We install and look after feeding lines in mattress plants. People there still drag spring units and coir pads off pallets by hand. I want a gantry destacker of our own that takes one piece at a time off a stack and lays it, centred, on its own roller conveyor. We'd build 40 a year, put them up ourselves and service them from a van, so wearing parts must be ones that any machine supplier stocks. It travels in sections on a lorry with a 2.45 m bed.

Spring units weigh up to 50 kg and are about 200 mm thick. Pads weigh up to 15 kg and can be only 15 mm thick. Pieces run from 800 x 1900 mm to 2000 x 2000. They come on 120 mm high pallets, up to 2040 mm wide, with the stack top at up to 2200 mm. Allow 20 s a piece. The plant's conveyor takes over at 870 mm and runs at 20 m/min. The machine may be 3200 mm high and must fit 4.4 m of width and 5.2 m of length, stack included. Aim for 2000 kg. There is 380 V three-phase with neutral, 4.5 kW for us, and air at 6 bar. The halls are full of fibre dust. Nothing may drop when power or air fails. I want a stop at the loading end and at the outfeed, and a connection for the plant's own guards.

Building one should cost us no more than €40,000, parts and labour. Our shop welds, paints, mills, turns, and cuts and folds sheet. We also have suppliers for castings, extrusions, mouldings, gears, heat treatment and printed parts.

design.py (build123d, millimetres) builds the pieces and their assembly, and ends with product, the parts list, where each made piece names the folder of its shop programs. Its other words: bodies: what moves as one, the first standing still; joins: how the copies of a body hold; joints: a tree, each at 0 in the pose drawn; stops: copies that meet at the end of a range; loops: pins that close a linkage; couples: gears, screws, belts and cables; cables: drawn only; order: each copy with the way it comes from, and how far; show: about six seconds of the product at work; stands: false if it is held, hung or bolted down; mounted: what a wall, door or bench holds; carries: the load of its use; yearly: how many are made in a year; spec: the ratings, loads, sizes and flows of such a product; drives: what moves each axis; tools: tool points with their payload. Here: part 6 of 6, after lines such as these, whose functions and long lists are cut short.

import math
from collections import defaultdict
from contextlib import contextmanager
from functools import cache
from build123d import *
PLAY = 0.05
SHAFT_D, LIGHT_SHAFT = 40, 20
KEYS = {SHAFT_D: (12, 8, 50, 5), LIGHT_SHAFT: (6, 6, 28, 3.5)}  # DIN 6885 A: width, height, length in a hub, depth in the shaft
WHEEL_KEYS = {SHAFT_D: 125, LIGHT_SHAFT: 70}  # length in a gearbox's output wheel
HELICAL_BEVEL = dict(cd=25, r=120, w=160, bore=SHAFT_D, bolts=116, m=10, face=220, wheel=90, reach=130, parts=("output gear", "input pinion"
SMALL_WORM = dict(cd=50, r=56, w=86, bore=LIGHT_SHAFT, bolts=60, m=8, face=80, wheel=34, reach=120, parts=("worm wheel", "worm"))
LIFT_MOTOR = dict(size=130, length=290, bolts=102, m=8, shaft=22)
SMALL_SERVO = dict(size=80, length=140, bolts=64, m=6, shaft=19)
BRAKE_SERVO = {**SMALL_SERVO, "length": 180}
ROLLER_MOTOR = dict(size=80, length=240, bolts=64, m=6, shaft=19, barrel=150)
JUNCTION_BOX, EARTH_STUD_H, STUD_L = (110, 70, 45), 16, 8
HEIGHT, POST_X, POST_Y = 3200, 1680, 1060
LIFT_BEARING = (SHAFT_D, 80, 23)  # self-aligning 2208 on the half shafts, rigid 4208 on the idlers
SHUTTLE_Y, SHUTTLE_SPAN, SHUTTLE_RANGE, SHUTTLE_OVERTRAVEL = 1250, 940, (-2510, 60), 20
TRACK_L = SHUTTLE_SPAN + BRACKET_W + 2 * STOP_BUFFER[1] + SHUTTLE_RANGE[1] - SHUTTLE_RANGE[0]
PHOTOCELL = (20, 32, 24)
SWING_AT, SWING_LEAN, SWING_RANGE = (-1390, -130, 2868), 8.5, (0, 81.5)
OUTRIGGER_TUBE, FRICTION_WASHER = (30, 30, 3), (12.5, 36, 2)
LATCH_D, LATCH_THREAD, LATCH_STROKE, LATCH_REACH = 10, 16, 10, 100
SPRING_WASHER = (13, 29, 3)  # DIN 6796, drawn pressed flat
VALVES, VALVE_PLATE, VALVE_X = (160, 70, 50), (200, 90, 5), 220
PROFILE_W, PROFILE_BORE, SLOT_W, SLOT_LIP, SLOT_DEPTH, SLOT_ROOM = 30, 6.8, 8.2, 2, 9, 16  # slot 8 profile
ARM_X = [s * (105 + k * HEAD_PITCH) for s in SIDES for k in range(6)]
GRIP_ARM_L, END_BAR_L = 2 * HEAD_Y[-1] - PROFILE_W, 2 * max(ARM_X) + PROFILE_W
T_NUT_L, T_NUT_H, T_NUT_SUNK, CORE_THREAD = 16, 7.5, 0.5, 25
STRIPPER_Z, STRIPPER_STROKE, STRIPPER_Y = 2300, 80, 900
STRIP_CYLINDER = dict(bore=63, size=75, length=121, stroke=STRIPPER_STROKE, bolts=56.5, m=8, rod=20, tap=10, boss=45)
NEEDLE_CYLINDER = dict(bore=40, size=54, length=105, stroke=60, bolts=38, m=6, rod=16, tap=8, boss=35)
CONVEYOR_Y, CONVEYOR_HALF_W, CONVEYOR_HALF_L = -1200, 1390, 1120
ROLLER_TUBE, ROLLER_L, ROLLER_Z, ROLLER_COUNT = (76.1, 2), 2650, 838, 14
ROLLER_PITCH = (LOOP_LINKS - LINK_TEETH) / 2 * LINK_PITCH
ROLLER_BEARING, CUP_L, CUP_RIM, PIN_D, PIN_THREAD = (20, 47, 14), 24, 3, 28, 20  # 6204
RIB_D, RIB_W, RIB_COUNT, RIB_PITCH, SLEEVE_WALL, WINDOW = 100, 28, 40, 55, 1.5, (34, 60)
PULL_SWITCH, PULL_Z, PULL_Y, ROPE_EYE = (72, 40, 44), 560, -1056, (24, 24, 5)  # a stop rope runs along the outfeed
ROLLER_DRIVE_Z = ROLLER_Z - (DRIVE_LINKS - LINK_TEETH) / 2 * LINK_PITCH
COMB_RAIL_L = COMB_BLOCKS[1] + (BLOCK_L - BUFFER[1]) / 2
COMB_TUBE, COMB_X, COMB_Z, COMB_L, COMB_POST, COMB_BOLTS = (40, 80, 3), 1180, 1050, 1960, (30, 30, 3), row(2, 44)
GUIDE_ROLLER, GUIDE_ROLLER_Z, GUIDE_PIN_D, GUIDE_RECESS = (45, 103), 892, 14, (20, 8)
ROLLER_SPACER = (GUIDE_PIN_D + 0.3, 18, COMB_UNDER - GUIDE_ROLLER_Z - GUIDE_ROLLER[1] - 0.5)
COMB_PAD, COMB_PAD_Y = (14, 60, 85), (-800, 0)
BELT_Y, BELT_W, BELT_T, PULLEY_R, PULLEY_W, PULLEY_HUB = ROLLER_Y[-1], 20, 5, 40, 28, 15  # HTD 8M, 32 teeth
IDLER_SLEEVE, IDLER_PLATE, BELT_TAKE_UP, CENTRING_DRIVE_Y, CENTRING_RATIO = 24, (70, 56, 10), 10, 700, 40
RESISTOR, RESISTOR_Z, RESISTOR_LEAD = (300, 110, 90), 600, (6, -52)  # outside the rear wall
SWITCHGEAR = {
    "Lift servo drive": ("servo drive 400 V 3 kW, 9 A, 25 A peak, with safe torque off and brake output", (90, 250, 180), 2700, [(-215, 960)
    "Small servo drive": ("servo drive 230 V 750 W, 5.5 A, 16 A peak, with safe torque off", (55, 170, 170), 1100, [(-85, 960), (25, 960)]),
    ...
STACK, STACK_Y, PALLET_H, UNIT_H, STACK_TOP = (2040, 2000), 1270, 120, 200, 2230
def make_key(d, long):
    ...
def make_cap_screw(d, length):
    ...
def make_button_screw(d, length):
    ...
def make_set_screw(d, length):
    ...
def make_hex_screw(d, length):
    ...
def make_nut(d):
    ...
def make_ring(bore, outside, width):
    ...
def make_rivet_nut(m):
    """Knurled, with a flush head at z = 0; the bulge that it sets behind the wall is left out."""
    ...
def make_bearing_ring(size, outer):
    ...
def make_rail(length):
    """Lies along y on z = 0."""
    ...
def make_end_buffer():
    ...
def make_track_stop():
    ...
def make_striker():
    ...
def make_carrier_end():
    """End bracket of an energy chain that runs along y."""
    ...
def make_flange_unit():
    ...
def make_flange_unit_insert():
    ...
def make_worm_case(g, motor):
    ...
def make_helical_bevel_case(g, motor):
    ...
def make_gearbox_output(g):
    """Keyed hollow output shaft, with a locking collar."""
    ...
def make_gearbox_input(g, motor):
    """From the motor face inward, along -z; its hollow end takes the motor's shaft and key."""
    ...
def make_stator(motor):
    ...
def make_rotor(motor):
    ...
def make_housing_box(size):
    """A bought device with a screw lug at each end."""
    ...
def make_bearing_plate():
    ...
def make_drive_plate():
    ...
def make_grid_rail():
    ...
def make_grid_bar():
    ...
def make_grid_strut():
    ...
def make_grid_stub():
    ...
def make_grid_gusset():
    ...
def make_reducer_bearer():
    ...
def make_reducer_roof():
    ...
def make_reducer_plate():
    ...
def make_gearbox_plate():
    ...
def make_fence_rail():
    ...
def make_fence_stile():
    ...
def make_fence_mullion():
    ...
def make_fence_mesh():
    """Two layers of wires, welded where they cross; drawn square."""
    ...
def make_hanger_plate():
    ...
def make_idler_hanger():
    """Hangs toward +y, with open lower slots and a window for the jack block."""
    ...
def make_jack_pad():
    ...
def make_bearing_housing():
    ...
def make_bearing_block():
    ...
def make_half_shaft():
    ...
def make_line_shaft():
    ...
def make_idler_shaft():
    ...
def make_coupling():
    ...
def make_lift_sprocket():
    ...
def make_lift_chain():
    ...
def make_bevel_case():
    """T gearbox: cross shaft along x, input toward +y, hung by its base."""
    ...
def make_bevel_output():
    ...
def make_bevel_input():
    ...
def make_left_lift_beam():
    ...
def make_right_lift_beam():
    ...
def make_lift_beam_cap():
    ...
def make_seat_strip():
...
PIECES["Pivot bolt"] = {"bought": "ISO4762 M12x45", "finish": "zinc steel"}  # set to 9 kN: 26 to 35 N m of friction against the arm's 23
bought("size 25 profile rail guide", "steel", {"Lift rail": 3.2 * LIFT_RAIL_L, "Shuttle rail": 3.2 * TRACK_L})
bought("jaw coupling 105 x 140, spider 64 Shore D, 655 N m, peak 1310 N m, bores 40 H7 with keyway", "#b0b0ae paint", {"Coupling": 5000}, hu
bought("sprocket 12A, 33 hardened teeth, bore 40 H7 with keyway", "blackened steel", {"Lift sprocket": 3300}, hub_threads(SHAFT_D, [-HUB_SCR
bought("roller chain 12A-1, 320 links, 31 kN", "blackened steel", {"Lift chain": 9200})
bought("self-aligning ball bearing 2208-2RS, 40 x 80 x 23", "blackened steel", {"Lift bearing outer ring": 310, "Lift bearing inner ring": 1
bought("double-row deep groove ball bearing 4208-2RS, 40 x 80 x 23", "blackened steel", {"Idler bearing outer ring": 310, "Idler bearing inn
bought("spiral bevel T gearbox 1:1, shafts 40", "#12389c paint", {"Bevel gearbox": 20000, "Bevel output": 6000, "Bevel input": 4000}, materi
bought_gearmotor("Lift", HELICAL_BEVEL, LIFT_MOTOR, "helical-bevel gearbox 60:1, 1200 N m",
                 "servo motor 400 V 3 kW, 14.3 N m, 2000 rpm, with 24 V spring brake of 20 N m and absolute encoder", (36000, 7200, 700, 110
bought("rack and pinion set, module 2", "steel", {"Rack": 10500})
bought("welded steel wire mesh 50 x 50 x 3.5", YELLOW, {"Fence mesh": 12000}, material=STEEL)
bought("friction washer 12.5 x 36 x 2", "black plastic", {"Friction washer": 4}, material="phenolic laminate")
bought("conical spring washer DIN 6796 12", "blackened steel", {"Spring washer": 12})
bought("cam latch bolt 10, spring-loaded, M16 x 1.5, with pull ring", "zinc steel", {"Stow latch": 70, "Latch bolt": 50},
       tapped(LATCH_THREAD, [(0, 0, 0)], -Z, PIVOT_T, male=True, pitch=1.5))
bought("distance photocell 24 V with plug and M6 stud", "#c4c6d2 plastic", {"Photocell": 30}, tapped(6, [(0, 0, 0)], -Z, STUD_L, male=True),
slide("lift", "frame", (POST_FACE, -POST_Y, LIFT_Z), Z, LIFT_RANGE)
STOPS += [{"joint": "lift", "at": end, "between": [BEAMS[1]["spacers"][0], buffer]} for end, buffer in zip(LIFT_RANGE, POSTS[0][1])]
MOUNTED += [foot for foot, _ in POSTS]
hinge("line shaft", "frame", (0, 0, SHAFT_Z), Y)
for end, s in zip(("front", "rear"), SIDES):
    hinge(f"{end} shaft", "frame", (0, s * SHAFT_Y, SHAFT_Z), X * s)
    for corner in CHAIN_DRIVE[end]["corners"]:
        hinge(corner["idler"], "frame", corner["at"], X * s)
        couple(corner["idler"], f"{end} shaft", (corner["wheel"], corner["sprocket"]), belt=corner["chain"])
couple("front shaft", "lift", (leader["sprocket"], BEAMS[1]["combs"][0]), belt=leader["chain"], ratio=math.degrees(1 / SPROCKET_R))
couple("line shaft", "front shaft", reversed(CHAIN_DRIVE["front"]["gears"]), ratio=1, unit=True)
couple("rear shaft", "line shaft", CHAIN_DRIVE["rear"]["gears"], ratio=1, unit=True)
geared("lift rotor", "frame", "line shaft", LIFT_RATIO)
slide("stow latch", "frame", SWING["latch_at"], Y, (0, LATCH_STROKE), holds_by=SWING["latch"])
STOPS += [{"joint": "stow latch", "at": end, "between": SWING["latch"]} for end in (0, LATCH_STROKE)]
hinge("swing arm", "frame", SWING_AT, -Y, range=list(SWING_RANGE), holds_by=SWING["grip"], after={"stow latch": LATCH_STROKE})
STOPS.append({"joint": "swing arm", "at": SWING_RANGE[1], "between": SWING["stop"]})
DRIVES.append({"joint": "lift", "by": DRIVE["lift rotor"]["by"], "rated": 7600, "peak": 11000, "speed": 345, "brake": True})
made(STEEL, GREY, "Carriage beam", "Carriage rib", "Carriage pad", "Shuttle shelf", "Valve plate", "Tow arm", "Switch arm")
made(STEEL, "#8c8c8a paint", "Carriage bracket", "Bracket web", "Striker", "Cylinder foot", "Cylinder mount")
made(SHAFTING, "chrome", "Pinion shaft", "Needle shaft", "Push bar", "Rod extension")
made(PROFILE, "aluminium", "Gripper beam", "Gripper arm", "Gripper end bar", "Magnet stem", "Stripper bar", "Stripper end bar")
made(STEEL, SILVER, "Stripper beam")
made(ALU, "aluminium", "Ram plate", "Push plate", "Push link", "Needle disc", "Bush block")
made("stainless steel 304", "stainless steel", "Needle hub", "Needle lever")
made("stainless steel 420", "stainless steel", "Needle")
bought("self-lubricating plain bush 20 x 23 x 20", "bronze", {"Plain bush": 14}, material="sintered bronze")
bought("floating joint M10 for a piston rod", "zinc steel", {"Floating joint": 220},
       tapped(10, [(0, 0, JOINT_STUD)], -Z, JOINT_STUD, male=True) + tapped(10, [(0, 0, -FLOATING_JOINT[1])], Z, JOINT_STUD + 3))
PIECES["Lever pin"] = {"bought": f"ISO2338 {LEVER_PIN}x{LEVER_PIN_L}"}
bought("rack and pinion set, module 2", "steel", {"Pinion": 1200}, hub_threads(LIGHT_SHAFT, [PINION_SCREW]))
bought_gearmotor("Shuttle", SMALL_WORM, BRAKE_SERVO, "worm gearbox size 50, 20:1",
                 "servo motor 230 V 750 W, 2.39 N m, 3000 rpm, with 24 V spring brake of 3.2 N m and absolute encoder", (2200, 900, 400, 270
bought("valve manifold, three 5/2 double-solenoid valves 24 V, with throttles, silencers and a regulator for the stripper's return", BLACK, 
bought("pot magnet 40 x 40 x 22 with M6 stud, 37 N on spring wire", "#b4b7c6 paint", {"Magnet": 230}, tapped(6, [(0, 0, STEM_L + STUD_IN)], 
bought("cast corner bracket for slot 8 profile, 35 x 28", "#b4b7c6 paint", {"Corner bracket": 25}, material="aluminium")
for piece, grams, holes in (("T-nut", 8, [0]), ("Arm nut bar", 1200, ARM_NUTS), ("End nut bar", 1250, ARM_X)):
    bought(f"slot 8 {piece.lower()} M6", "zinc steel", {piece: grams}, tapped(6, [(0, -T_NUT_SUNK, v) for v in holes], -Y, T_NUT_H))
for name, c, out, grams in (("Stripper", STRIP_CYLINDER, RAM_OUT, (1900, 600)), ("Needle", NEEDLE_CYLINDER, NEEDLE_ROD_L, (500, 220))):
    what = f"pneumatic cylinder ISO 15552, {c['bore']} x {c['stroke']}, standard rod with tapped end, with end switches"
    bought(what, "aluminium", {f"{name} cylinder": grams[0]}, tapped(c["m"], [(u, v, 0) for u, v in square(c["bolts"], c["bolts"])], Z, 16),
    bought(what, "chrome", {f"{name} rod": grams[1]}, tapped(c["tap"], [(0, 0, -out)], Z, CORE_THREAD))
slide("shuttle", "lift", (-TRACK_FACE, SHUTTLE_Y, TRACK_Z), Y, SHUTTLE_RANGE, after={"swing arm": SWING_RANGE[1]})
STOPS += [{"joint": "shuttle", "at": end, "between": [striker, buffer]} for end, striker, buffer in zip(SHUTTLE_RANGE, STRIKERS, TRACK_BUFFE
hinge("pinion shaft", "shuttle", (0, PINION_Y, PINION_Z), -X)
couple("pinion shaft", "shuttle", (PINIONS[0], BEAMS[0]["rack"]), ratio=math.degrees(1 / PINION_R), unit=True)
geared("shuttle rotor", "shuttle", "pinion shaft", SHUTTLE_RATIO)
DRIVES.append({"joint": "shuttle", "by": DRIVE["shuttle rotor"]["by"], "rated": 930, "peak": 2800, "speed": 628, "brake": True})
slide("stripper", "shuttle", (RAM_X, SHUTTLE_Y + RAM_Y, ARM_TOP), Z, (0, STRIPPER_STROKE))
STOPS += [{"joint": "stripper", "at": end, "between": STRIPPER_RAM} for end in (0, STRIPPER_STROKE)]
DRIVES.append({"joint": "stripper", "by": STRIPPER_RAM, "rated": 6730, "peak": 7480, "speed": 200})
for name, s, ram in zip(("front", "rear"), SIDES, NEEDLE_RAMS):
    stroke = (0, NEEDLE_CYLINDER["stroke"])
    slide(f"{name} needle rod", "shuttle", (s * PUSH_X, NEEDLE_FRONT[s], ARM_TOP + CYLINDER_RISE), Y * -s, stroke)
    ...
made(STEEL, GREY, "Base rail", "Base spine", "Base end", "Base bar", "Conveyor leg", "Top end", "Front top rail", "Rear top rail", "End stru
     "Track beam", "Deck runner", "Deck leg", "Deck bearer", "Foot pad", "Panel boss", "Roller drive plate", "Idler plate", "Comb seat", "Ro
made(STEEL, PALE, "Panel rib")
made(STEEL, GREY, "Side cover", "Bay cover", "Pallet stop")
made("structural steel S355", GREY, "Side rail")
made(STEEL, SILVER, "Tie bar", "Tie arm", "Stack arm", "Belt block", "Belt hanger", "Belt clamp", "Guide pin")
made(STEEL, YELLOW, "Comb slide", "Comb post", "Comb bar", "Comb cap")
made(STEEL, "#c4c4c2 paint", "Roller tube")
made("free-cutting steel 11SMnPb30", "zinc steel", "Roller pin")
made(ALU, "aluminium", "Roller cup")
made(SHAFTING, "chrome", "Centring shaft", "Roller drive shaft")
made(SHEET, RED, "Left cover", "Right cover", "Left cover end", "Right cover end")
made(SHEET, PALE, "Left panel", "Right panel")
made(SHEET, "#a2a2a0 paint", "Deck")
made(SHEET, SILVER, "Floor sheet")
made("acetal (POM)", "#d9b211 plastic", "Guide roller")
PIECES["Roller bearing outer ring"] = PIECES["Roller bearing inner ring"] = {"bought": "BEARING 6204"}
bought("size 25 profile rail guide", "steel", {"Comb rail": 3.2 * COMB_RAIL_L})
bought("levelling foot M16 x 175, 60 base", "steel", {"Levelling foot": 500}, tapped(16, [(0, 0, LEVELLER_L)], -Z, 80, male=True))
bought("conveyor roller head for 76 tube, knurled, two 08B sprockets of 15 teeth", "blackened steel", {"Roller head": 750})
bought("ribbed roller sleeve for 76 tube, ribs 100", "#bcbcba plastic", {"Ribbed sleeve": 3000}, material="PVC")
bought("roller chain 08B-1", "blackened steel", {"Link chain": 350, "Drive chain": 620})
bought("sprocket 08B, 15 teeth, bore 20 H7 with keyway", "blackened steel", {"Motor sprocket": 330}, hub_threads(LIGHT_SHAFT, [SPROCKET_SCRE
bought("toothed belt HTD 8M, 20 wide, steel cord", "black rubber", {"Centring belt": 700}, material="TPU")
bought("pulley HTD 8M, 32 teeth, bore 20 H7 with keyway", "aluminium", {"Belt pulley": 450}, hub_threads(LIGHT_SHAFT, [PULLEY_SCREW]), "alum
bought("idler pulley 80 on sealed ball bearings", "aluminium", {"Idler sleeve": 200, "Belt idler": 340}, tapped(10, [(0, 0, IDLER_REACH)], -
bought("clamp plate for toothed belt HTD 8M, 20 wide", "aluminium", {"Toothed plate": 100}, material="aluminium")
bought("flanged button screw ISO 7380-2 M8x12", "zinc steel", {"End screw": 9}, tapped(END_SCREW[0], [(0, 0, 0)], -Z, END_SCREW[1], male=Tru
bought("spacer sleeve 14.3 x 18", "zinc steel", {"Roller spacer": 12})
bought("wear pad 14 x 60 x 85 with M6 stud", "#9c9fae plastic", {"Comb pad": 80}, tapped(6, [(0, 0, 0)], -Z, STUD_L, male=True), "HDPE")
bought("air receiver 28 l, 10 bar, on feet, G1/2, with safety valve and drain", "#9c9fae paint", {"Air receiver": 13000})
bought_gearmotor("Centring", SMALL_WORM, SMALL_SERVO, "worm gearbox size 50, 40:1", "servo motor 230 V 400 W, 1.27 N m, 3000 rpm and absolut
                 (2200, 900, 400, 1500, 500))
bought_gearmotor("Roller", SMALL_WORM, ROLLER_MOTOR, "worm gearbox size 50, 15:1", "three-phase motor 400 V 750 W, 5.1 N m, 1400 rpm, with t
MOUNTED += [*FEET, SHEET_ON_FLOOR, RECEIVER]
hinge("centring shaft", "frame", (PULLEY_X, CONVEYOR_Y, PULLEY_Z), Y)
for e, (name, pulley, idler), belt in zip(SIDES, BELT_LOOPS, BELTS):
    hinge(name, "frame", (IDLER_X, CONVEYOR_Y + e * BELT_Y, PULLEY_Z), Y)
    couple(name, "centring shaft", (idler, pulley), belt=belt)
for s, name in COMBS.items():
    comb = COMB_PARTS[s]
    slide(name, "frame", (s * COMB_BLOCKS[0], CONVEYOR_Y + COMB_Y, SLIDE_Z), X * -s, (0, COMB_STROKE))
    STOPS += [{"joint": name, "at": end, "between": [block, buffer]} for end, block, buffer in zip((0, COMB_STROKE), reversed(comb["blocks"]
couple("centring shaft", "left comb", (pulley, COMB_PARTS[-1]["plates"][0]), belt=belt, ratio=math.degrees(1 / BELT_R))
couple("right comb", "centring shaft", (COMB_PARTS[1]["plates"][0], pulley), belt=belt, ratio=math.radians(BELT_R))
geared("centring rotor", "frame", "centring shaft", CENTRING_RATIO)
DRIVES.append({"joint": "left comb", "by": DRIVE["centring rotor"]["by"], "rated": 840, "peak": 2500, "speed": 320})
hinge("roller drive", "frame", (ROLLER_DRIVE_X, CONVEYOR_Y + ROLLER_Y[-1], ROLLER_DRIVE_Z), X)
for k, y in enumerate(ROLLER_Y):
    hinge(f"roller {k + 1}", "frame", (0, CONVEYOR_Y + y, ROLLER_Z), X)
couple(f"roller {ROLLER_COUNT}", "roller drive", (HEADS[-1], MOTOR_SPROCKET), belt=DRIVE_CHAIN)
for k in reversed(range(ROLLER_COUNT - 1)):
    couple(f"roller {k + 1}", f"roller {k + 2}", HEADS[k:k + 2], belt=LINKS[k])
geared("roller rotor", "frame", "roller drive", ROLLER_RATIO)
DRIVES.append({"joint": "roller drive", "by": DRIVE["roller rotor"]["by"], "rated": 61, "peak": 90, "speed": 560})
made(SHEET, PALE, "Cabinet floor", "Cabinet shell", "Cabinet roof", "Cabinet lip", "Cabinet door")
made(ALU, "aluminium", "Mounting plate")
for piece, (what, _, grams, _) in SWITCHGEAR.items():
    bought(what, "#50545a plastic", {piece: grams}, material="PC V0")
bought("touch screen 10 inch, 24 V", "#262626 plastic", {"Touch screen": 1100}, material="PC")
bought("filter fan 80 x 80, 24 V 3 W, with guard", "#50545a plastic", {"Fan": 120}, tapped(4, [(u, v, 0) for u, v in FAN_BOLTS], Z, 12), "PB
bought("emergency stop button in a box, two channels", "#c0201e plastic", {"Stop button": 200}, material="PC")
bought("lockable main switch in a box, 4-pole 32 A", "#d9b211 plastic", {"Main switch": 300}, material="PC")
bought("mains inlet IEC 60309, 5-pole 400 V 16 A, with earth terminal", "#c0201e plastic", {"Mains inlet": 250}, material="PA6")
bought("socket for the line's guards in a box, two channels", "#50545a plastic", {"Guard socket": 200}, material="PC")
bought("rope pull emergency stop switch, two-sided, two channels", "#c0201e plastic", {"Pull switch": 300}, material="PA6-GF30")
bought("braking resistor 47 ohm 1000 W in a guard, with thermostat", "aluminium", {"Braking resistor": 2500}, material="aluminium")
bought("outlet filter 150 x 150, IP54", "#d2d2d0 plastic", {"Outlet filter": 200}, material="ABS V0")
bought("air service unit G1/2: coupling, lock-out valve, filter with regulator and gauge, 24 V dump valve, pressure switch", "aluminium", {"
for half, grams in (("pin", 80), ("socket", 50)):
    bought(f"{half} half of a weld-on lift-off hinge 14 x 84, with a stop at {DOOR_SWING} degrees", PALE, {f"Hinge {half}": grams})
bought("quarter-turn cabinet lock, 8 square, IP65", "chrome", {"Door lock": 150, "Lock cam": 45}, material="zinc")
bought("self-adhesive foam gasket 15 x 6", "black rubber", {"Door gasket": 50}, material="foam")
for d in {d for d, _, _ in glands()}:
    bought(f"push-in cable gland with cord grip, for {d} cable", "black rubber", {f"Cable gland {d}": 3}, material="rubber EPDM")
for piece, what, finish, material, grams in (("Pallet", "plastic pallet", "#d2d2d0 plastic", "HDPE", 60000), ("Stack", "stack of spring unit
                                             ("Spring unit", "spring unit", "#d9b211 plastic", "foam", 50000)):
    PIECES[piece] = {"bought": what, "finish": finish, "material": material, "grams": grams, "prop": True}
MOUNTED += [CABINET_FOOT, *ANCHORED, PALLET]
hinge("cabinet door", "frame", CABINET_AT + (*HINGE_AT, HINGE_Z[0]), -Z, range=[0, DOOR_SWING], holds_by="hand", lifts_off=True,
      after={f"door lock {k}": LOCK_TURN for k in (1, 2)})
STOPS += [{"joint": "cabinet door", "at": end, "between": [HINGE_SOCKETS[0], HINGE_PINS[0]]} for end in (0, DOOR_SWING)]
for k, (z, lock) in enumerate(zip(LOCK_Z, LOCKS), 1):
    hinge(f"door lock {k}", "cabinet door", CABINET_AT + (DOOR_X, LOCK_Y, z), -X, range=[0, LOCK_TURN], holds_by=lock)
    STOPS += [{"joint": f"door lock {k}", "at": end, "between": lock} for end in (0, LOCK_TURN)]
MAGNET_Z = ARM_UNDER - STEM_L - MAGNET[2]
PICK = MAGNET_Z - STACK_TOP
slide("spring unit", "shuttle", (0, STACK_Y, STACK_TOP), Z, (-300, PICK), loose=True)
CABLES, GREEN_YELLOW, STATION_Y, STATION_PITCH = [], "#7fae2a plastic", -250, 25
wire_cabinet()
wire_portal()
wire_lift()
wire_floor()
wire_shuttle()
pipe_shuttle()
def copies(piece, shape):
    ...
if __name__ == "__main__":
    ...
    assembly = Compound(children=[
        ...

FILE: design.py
        *copies("Grid rail", make_grid_rail()),  # Grid rail
        *copies("Grid bar", make_grid_bar()),  # Grid bar
        *copies("Reducer bearer", make_reducer_bearer()),  # Reducer bearer
        *copies("Reducer roof", make_reducer_roof()),  # Reducer roof
        *copies("Reducer plate", make_reducer_plate()),  # Reducer plate
        *copies("Grid strut", make_grid_strut()),  # Grid strut
        *copies("Grid stub", make_grid_stub()),  # Grid stub
        *copies("Gearbox plate", make_gearbox_plate()),  # Gearbox plate
        *copies("Grid gusset", make_grid_gusset()),  # Grid gusset
        *copies("Screw M10x25", make_cap_screw(10, 25)),  # Screw M10x25
        *copies("Lift gearbox", make_helical_bevel_case(HELICAL_BEVEL, LIFT_MOTOR)),  # Lift gearbox
        *copies("Lift output gear", make_gearbox_output(HELICAL_BEVEL)),  # Lift output gear
        *copies("Lift input pinion", make_gearbox_input(HELICAL_BEVEL, LIFT_MOTOR)),  # Lift input pinion
        *copies("Lift motor stator", make_stator(LIFT_MOTOR)),  # Lift motor stator
        *copies("Lift motor rotor", make_rotor(LIFT_MOTOR)),  # Lift motor rotor
        *copies("Line shaft", make_line_shaft()),  # Line shaft
        *copies("Key 12x50", make_key(SHAFT_D, KEYS[SHAFT_D][2])),  # Key 12x50
        *copies("Key 12x125", make_key(SHAFT_D, WHEEL_KEYS[SHAFT_D])),  # Key 12x125
        *copies("Set screw M10x16", make_set_screw(10, 16)),  # Set screw M10x16
        *copies("Coupling", make_coupling()),  # Coupling
        *copies("Bevel output", make_bevel_output()),  # Bevel output
        *copies("Bevel input", make_bevel_input()),  # Bevel input
        *copies("Bevel gearbox", make_bevel_case()),  # Bevel gearbox
        *copies("Half shaft", make_half_shaft()),  # Half shaft
        *copies("Bearing block", make_bearing_block()),  # Bearing block
        *copies("Lift bearing outer ring", make_bearing_ring(LIFT_BEARING, outer=True)),  # Lift bearing outer ring
        *copies("Lift bearing inner ring", make_bearing_ring(LIFT_BEARING, outer=False)),  # Lift bearing inner ring
        *copies("Lift sprocket", make_lift_sprocket()),  # Lift sprocket
        *copies("Hanger plate", make_hanger_plate()),  # Hanger plate
        *copies("Screw M10x35", make_cap_screw(10, 35)),  # Screw M10x35
        *copies("Bearing housing", make_bearing_housing()),  # Bearing housing
        *copies("Screw M8x40", make_cap_screw(8, 40)),  # Screw M8x40
        *copies("Idler hanger", make_idler_hanger()),  # Idler hanger
        *copies("Jack pad", make_jack_pad()),  # Jack pad
        *copies("Hex screw M10x60", make_hex_screw(10, 60)),  # Hex screw M10x60
        *copies("Idler bearing outer ring", make_bearing_ring(LIFT_BEARING, outer=True)),  # Idler bearing outer ring
        *copies("Idler bearing inner ring", make_bearing_ring(LIFT_BEARING, outer=False)),  # Idler bearing inner ring
        *copies("Idler shaft", make_idler_shaft()),  # Idler shaft
        *copies("Screw M8x35", make_cap_screw(8, 35)),  # Screw M8x35
        *copies("Lift chain", make_lift_chain()),  # Lift chain
        *copies("Left lift beam", make_left_lift_beam()),  # Left lift beam
        *copies("Lift beam cap", make_lift_beam_cap()),  # Lift beam cap
        *copies("Seat strip", make_seat_strip()),  # Seat strip
        *copies("Short seat strip", make_short_seat_strip()),  # Short seat strip
        *copies("Switch cam", make_switch_cam()),  # Switch cam
        *copies("Tray stand", make_tray_stand()),  # Tray stand
        *copies("Shelf stand", make_shelf_stand()),  # Shelf stand
        *copies("Carrier shelf", make_carrier_shelf()),  # Carrier shelf
        *copies("Cable tray", make_cable_tray()),  # Cable tray
        *copies("Rivet nut M5", make_rivet_nut(5)),  # Rivet nut M5
        *copies("Shuttle rail", make_rail(TRACK_L)),  # Shuttle rail
        *copies("Rack", make_rack()),  # Rack
        *copies("Screw M6x25", make_cap_screw(6, 25)),  # Screw M6x25
        *copies("Guide plate", make_guide_plate()),  # Guide plate
        *copies("Screw M10x30", make_cap_screw(10, 30)),  # Screw M10x30
        *copies("Guide shim", make_guide_shim()),  # Guide shim
        *copies("Guide spacer", make_guide_spacer()),  # Guide spacer
        *copies("Chain bracket", make_chain_bracket()),  # Chain bracket
        *copies("Chain foot", make_chain_foot()),  # Chain foot
        *copies("Chain comb", make_chain_comb()),  # Chain comb
        *copies("Chain keeper", make_chain_keeper()),  # Chain keeper
        *copies("Screw M8x25", make_cap_screw(8, 25)),  # Screw M8x25
        *copies("Front flag", make_front_flag()),  # Front flag
        *copies("Screw M6x12", make_cap_screw(6, 12)),  # Screw M6x12
        *copies("Right lift beam", make_right_lift_beam()),  # Right lift beam
        *copies("Right beam cap", make_lift_beam_cap()),  # Right beam cap
        *copies("Rear flag", make_rear_flag()),  # Rear flag
        *copies("Junction box", make_housing_box(JUNCTION_BOX)),  # Junction box
        *copies("Screw M5x10", make_cap_screw(5, 10)),  # Screw M5x10
        *copies("Tray end", make_carrier_end()),  # Tray end
        *copies("Shuttle carrier end", make_carrier_end()),  # Shuttle carrier end
        *copies("Sensor hook", make_sensor_hook()),  # Sensor hook
        *copies("Photocell", make_stud_block(PHOTOCELL)),  # Photocell
        *copies("Gripper arm", make_gripper_arm()),  # Gripper arm
        *copies("Arm nut bar", slot_nut(GRIP_ARM_L - 100, ARM_NUTS)),  # Arm nut bar
        *copies("Magnet stem", make_magnet_stem()),  # Magnet stem
        *copies("Magnet", make_magnet()),  # Magnet
        *copies("T-nut", slot_nut(T_NUT_L, [0])),  # T-nut
        *copies("Gripper end bar", make_gripper_end_bar()),  # Gripper end bar
        *copies("End nut bar", slot_nut(END_BAR_L - 4, ARM_X)),  # End nut bar
        *copies("Gripper beam", make_gripper_beam()),  # Gripper beam
        *copies("Corner bracket", make_corner_bracket()),  # Corner bracket
        *copies("Needle shaft", make_needle_shaft()),  # Needle shaft
        *copies("Needle hub", make_needle_hub()),  # Needle hub
        *copies("Needle lever", make_needle_lever()),  # Needle lever
        *copies("Set screw M6x12", make_set_screw(6, 12)),  # Set screw M6x12
        *copies("Bush block", make_bush_block()),  # Bush block
        *copies("Plain bush", make_plain_bush()),  # Plain bush
        *copies("Needle disc", make_needle_disc()),  # Needle disc
        *copies("Needle", make_needle()),  # Needle
        *copies("Set screw M4x6", make_set_screw(4, 6)),  # Set screw M4x6
        *copies("Set screw M6x20", make_set_screw(6, 20)),  # Set screw M6x20
        *copies("Screw M6x70", make_cap_screw(6, 70)),  # Screw M6x70
        *copies("Push plate", make_push_plate()),  # Push plate
        *copies("Screw M6x16", make_cap_screw(6, 16)),  # Screw M6x16
        *copies("Cylinder foot", make_cylinder_foot()),  # Cylinder foot
        *copies("Cylinder mount", make_cylinder_mount()),  # Cylinder mount
        *copies("Needle cylinder", make_cylinder(NEEDLE_CYLINDER)),  # Needle cylinder
        *copies("Needle rod", make_piston_rod(NEEDLE_CYLINDER, NEEDLE_ROD_L)),  # Needle rod
        *copies("Push bar", make_push_bar()),  # Push bar
        *copies("Set screw M8x40", make_set_screw(8, 40)),  # Set screw M8x40
        *copies("Rod extension", make_rod_extension()),  # Rod extension
        *copies("Lever pin", make_lever_pin()),  # Lever pin
        *copies("Push link", make_push_link()),  # Push link
        *copies("Ram plate", make_ram_plate()),  # Ram plate
        *copies("Screw M6x30", make_cap_screw(6, 30)),  # Screw M6x30
        *copies("Stripper cylinder", make_cylinder(STRIP_CYLINDER)),  # Stripper cylinder
        *copies("Stripper rod", make_piston_rod(STRIP_CYLINDER, RAM_OUT)),  # Stripper rod
        *copies("Floating joint", make_floating_joint()),  # Floating joint
        *copies("Stripper end bar", make_stripper_end_bar()),  # Stripper end bar
        *copies("Stripper bar", make_stripper_bar()),  # Stripper bar
        *copies("Stripper beam", make_stripper_beam()),  # Stripper beam
        *copies("Screw M6x10", make_cap_screw(6, 10)),  # Screw M6x10
        *copies("Screw M10x16", make_cap_screw(10, 16)),  # Screw M10x16
        *copies("Carriage beam", make_carriage_beam()),  # Carriage beam
        *copies("Carriage rib", make_carriage_rib()),  # Carriage rib
        *copies("Carriage pad", make_carriage_pad()),  # Carriage pad
        *copies("Switch arm", make_switch_arm()),  # Switch arm
        *copies("Tow arm", make_tow_arm()),  # Tow arm
        *copies("Valve plate", make_valve_plate()),  # Valve plate
        *copies("Shuttle shelf", make_shuttle_shelf()),  # Shuttle shelf
        *copies("Bearing plate", make_bearing_plate()),  # Bearing plate
        *copies("Drive plate", make_drive_plate()),  # Drive plate
        *copies("Shuttle gearbox", make_worm_case(SMALL_WORM, BRAKE_SERVO)),  # Shuttle gearbox
        *copies("Shuttle worm wheel", make_gearbox_output(SMALL_WORM)),  # Shuttle worm wheel
        *copies("Shuttle worm", make_gearbox_input(SMALL_WORM, BRAKE_SERVO)),  # Shuttle worm
        *copies("Shuttle motor stator", make_stator(BRAKE_SERVO)),  # Shuttle motor stator
        *copies("Shuttle motor rotor", make_rotor(BRAKE_SERVO)),  # Shuttle motor rotor
        *copies("Pinion shaft", make_pinion_shaft()),  # Pinion shaft
        *copies("Key 6x70", make_key(LIGHT_SHAFT, WHEEL_KEYS[LIGHT_SHAFT])),  # Key 6x70
        *copies("Set screw M6x10", make_set_screw(6, 10)),  # Set screw M6x10
        *copies("Flange unit", make_flange_unit()),  # Flange unit
        *copies("Flange unit insert", make_flange_unit_insert()),  # Flange unit insert
        *copies("Valve manifold", make_housing_box(VALVES)),  # Valve manifold
        *copies("Carriage bracket", make_carriage_bracket()),  # Carriage bracket
        *copies("Bracket web", make_bracket_web()),  # Bracket web
        *copies("Striker", make_striker()),  # Striker
        *copies("Screw M8x16", make_cap_screw(8, 16)),  # Screw M8x16
        *copies("Key 6x28", make_key(LIGHT_SHAFT, KEYS[LIGHT_SHAFT][2])),  # Key 6x28
        *copies("Pinion", make_pinion()),  # Pinion
        *copies("Track stop", make_track_stop()),  # Track stop
        *copies("Floor sheet", make_floor_sheet()),  # Floor sheet
        *copies("Air receiver", make_air_receiver()),  # Air receiver
        *copies("Base spine", make_base_spine()),  # Base spine
        *copies("Base end", make_base_end()),  # Base end
        *copies("Base bar", make_base_bar()),  # Base bar
        *copies("Tie bar", make_tie_bar()),  # Tie bar
        *copies("Base rail", make_base_rail()),  # Base rail
        *copies("Foot pad", make_foot_pad()),  # Foot pad
        *copies("Conveyor leg", make_conveyor_leg()),  # Conveyor leg
        *copies("Front top rail", make_front_top_rail()),  # Front top rail
        *copies("Rear top rail", make_rear_top_rail()),  # Rear top rail
        *copies("End strut", make_end_strut()),  # End strut
        *copies("Top end", make_top_end()),  # Top end
        *copies("Track beam", make_track_beam()),  # Track beam
        *copies("Comb seat", make_comb_seat()),  # Comb seat
        *copies("Rope eye", make_rope_eye()),  # Rope eye
        *copies("Idler plate", make_idler_plate()),  # Idler plate
        *copies("Mid strut", make_mid_strut()),  # Mid strut
        *copies("Deck runner", make_deck_runner()),  # Deck runner
        *copies("Deck leg", make_deck_leg()),  # Deck leg
        *copies("Deck bearer", make_deck_bearer()),  # Deck bearer
        *copies("Roller drive plate", make_roller_drive_plate()),  # Roller drive plate
        *copies("Side rail", make_side_rail()),  # Side rail
        *copies("Panel boss", make_panel_boss()),  # Panel boss
        *copies("Levelling foot", make_levelling_foot()),  # Levelling foot
        *copies("Nut M16", make_nut(16)),  # Nut M16
        *copies("Pull switch", make_housing_box(PULL_SWITCH)),  # Pull switch
        *copies("Centring gearbox", make_worm_case(SMALL_WORM, SMALL_SERVO)),  # Centring gearbox
        *copies("Centring worm wheel", make_gearbox_output(SMALL_WORM)),  # Centring worm wheel
        *copies("Centring worm", make_gearbox_input(SMALL_WORM, SMALL_SERVO)),  # Centring worm
        *copies("Centring motor stator", make_stator(SMALL_SERVO)),  # Centring motor stator
        *copies("Centring motor rotor", make_rotor(SMALL_SERVO)),  # Centring motor rotor
        *copies("Belt pulley", make_pulley(LIGHT_SHAFT, PULLEY_HUB)),  # Belt pulley
        *copies("Centring shaft", make_centring_shaft()),  # Centring shaft
        *copies("Belt idler", make_pulley(IDLER_SLEEVE + 2 * PLAY, 0)),  # Belt idler
        *copies("Idler sleeve", make_idler_sleeve()),  # Idler sleeve
        *copies("Comb rail", make_rail(COMB_RAIL_L)),  # Comb rail
        *copies("End buffer", make_end_buffer()),  # End buffer
        *copies("Comb slide", make_comb_slide()),  # Comb slide
        *copies("Comb post", make_comb_post()),  # Comb post
        *copies("Belt block", make_belt_block()),  # Belt block
        *copies("Belt hanger", make_belt_hanger()),  # Belt hanger
        *copies("Toothed plate", make_toothed_plate()),  # Toothed plate

        *copies("Centring belt", make_centring_belt()),  # Centring belt
        *copies("Belt clamp", make_belt_clamp()),  # Belt clamp
        *copies("Screw M8x30", make_cap_screw(8, 30)),  # Screw M8x30
        *copies("Roller gearbox", make_worm_case(SMALL_WORM, ROLLER_MOTOR)),  # Roller gearbox
        *copies("Roller worm wheel", make_gearbox_output(SMALL_WORM)),  # Roller worm wheel
        *copies("Roller worm", make_gearbox_input(SMALL_WORM, ROLLER_MOTOR)),  # Roller worm
        *copies("Roller motor stator", make_stator(ROLLER_MOTOR)),  # Roller motor stator
        *copies("Roller motor rotor", make_rotor(ROLLER_MOTOR)),  # Roller motor rotor
        *copies("Motor sprocket", make_motor_sprocket()),  # Motor sprocket
        *copies("Roller drive shaft", make_roller_drive_shaft()),  # Roller drive shaft
        *copies("Roller tube", make_roller_tube()),  # Roller tube
        *copies("Roller cup", make_roller_cup()),  # Roller cup
        *copies("Roller bearing outer ring", make_bearing_ring(ROLLER_BEARING, outer=True)),  # Roller bearing outer ring
        *copies("Roller bearing inner ring", make_bearing_ring(ROLLER_BEARING, outer=False)),  # Roller bearing inner ring
        *copies("Roller pin", make_roller_pin()),  # Roller pin
        *copies("Roller head", make_roller_head()),  # Roller head
        *copies("Button screw M10x16", make_button_screw(10, 16)),  # Button screw M10x16
        *copies("Ribbed sleeve", make_ribbed_sleeve()),  # Ribbed sleeve
        *copies("Link chain", make_link_chain(ROLLER_PITCH)),  # Link chain
        *copies("Drive chain", make_link_chain(ROLLER_Z - ROLLER_DRIVE_Z)),  # Drive chain
        *copies("Deck", make_deck()),  # Deck
        *copies("Button screw M5x10", make_button_screw(5, 10)),  # Button screw M5x10
        *copies("Comb bar", make_comb_bar()),  # Comb bar
        *copies("Comb cap", make_comb_cap()),  # Comb cap
        *copies("Guide pin", make_guide_pin()),  # Guide pin
        *copies("Comb pad", make_stud_block(COMB_PAD)),  # Comb pad
        *copies("Roller spacer", make_ring(*ROLLER_SPACER)),  # Roller spacer
        *copies("Guide roller", make_guide_roller()),  # Guide roller
        *copies("End screw", make_end_screw()),  # End screw
        *copies("Left panel", make_left_panel()),  # Left panel
        *copies("Panel rib", make_panel_rib()),  # Panel rib
        *copies("Button screw M6x12", make_button_screw(6, 12)),  # Button screw M6x12
        *copies("Left cover", make_left_cover()),  # Left cover
        *copies("Left cover end", make_left_cover_end()),  # Left cover end
        *copies("Right panel", make_right_panel()),  # Right panel
        *copies("Right cover", make_right_cover()),  # Right cover
        *copies("Right cover end", make_right_cover_end()),  # Right cover end
        *copies("Stow latch", make_stow_latch()),  # Stow latch
        *copies("Latch bolt", make_latch_bolt()),  # Latch bolt
        *copies("Screw M10x12", make_cap_screw(10, 12)),  # Screw M10x12
        *copies("Friction washer", make_ring(*FRICTION_WASHER)),  # Friction washer
        *copies("Swing arm", make_swing_arm()),  # Swing arm
        *copies("Spring washer", make_ring(*SPRING_WASHER)),  # Spring washer
        *copies("Pivot bolt", make_cap_screw(12, 45)),  # Pivot bolt
        *copies("Nut M12", make_nut(12)),  # Nut M12
        *copies("Stop button", make_control_box(40)),  # Stop button
        *copies("Side cover", make_side_cover()),  # Side cover
        *copies("Bay cover", make_bay_cover()),  # Bay cover
        *copies("Pallet stop", make_pallet_stop()),  # Pallet stop
        *copies("Fence stile", make_fence_stile()),  # Fence stile
        *copies("Fence rail", make_fence_rail()),  # Fence rail
        *copies("Fence mullion", make_fence_mullion()),  # Fence mullion
        *copies("Fence mesh", make_fence_mesh()),  # Fence mesh
        *copies("Screw M5x12", make_cap_screw(5, 12)),  # Screw M5x12
        *copies("Cabinet floor", make_cabinet_floor()),  # Cabinet floor
        *copies("Cabinet shell", make_cabinet_shell()),  # Cabinet shell
        *copies("Cabinet roof", make_cabinet_roof()),  # Cabinet roof
        *copies("Cabinet lip", make_cabinet_lip()),  # Cabinet lip
        *copies("Hinge pin", make_hinge_pin()),  # Hinge pin
        *copies("Fan", make_fan()),  # Fan
        *copies("Button screw M4x10", make_button_screw(4, 10)),  # Button screw M4x10
        *copies("Mounting plate", make_mounting_plate()),  # Mounting plate
        *copies("Lift servo drive", make_housing_box(SWITCHGEAR["Lift servo drive"][1])),  # Lift servo drive
        *copies("Small servo drive", make_housing_box(SWITCHGEAR["Small servo drive"][1])),  # Small servo drive
        *copies("Inverter", make_housing_box(SWITCHGEAR["Inverter"][1])),  # Inverter
        *copies("Circuit breaker", make_housing_box(SWITCHGEAR["Circuit breaker"][1])),  # Circuit breaker
        *copies("Contactor", make_housing_box(SWITCHGEAR["Contactor"][1])),  # Contactor
        *copies("Power supply", make_housing_box(SWITCHGEAR["Power supply"][1])),  # Power supply
        *copies("PLC", make_housing_box(SWITCHGEAR["PLC"][1])),  # PLC
        *copies("Safety relay", make_housing_box(SWITCHGEAR["Safety relay"][1])),  # Safety relay
        *copies("Wireway", make_wireway()),  # Wireway
        *copies("Terminal strip", make_housing_box(SWITCHGEAR["Terminal strip"][1])),  # Terminal strip
        *copies("Touch screen", make_touch_screen()),  # Touch screen
        *copies("Cable gland 5", make_gland(5)),  # Cable gland 5
        *copies("Cable gland 12", make_gland(12)),  # Cable gland 12
        *copies("Cable gland 8", make_gland(8)),  # Cable gland 8
        *copies("Cable gland 10", make_gland(10)),  # Cable gland 10
        *copies("Cable gland 7", make_gland(7)),  # Cable gland 7
        *copies("Cable gland 9", make_gland(9)),  # Cable gland 9
        *copies("Cable gland 6", make_gland(6)),  # Cable gland 6
        *copies("Main switch", make_control_box(48)),  # Main switch
        *copies("Mains inlet", make_control_box(56)),  # Mains inlet
        *copies("Guard socket", make_control_box(26)),  # Guard socket
        *copies("Braking resistor", make_housing_box(RESISTOR)),  # Braking resistor
        *copies("Outlet filter", make_outlet_filter()),  # Outlet filter
        *copies("Air service unit", make_air_service_unit()),  # Air service unit
        *copies("Cabinet door", make_cabinet_door()),  # Cabinet door
        *copies("Hinge socket", make_hinge_socket()),  # Hinge socket
        *copies("Door gasket", make_door_gasket()),  # Door gasket
        *copies("Door lock", make_door_lock()),  # Door lock
        *copies("Lock cam", make_lock_cam()),  # Lock cam
        *copies("Pallet", make_pallet()),  # Pallet
        *copies("Stack", make_pile(STACK_TOP - UNIT_H - PALLET_H)),  # Stack
        *copies("Spring unit", make_pile(UNIT_H)),  # Spring unit
    ])

PUSH_OFF = MAGNET_Z - STRIPPER_Z + PROFILE_W / 2
SET_DOWN = ROLLER_Z + RIB_D / 2 + PUSH_OFF - (MAGNET_Z - UNIT_H)
NEEDLES_IN, NEEDLES_OUT = ({"front needle rod": v, "rear needle rod": v} for v in (NEEDLE_CYLINDER["stroke"], 0))

product = {
    "name": "Gantry destacker for spring units and coir pads",
    "yearly": 40,
    "pieces": {name: PIECES[name] for name in PLACES},
    "bodies": {"frame": [], **BODIES},
    "joins": JOINS,
    "joints": JOINTS,
    "stops": STOPS,
    "couples": COUPLES,
    "loops": LOOPS,
    "drives": DRIVES,
    "tools": [{"on": "Gripper beam-1", "at": [0, SHUTTLE_Y, MAGNET_Z], "payload_kg": 50}],
    # Supply: 380 V 3-phase with neutral and earth, 16 A, from the mains inlet through the main switch and the C16 breaker.
    #   380 V, through two contactors in series: lift servo drive (9 A, 25 A peak; braking resistor) and roller inverter (2.3 A).
    #   220 V, phase to neutral, through the same contactors: shuttle (C10) and centring (C6) servo drives (5.5 A, 16 A peak).
    #   220 V, ahead of the contactors (C6): power supply. It gives 24 V 10 A to PLC, touch screen, safety relay, contactor coils, fan,
    #     lift brake (1 A), shuttle brake (0.5 A), valves (0.4 A), dump valve (0.2 A) and sensors.
    # Earth: from the terminal strip's bar to a stud each on cabinet, door, portal and conveyor, through the junction boxes to a stud each
    #   on lift and shuttle, and in its own cable to each motor.
    # Lift motor and brake: lift drive, 12 cable (4 x 2.5 + 2 x 0.75) up the rear left post; its encoder: 8 cable beside it.
    # Shuttle motor and brake: first small drive, 9 cable (4 x 1 + 2 x 0.5); its encoder: 7 cable. Both go through the lift's energy chain, its
    #   junction box, the shuttle's energy chain and its junction box. Beside them lie the 10 air hose and an 8 control cable: earth, the valves'
    #   outputs, the shuttle's limit and slow-down switches
    #   The cylinders' end switches have their leads tied along the hoses, and are not drawn
    # Centring motor and encoder: second small drive, 10 and 7 cables under the floor covers.
    # Roller motor and thermistor: inverter, 10 (4 x 1.5) and 5 cables under the floor covers.
    # Stops: a button on the cabinet, one on the rear right post (5 cable over the rear beam), the rope along the outfeed (5 cable on the floor)
    #   and the line's guards at the guard socket, in series on the safety relay's two channels. Its instant contacts make the drives brake on
    #   their ramps and drop the dump valve; 0.3 s later it takes their torque off and drops both contactors, and both brakes set.
    # Air: 6 bar through the service unit outside the cabinet; the receiver (12 hose) lies behind its dump valve and is vented with the rest.
    #   8 hoses go from the valves to the six cylinders; the stripper returns at 3 bar.
    "cables": CABLES,
    "order": ORDER,
    "stands": False,
    "mounted": MOUNTED,
    "carries": [{"on": ["Ribbed sleeve-5", "Ribbed sleeve-6"], "newtons": 500}],
    "spec": {"size": [None, None, HEIGHT], "grams": 2000000 + sum(piece["grams"] for piece in PIECES.values() if "prop" in piece), "volts": 380, "watts": 4500},
    "show": [
        {"move": {"stow latch": LATCH_STROKE}, "seconds": 0.1},
        {"move": {"swing arm": SWING_RANGE[1], "stripper": STRIPPER_STROKE}, "seconds": 0.5},
        {"move": {"stow latch": 0}, "seconds": 0.1},
        {"move": {"lift": -PICK, "spring unit": PICK}, "seconds": 0.5},
        {"move": NEEDLES_IN, "seconds": 0.3},
        {"move": {"lift": 0}, "seconds": 0.5},
        {"move": {"shuttle": CONVEYOR_Y - STACK_Y}, "seconds": 1.5},
        {"move": {"lift": SET_DOWN}, "seconds": 1.1},
        {"move": NEEDLES_OUT, "seconds": 0.3},
        {"move": {"stripper": 0, "spring unit": PICK - PUSH_OFF}, "seconds": 0.3},
        {"move": {"lift": SET_DOWN + 300, "spring unit": PICK - PUSH_OFF - 300}, "seconds": 0.5},
        {"move": {"left comb": COMB_X - GUIDE_ROLLER[0] / 2 - STACK[0] / 2, "roller drive": 540}, "seconds": 0.9},
    ],
}
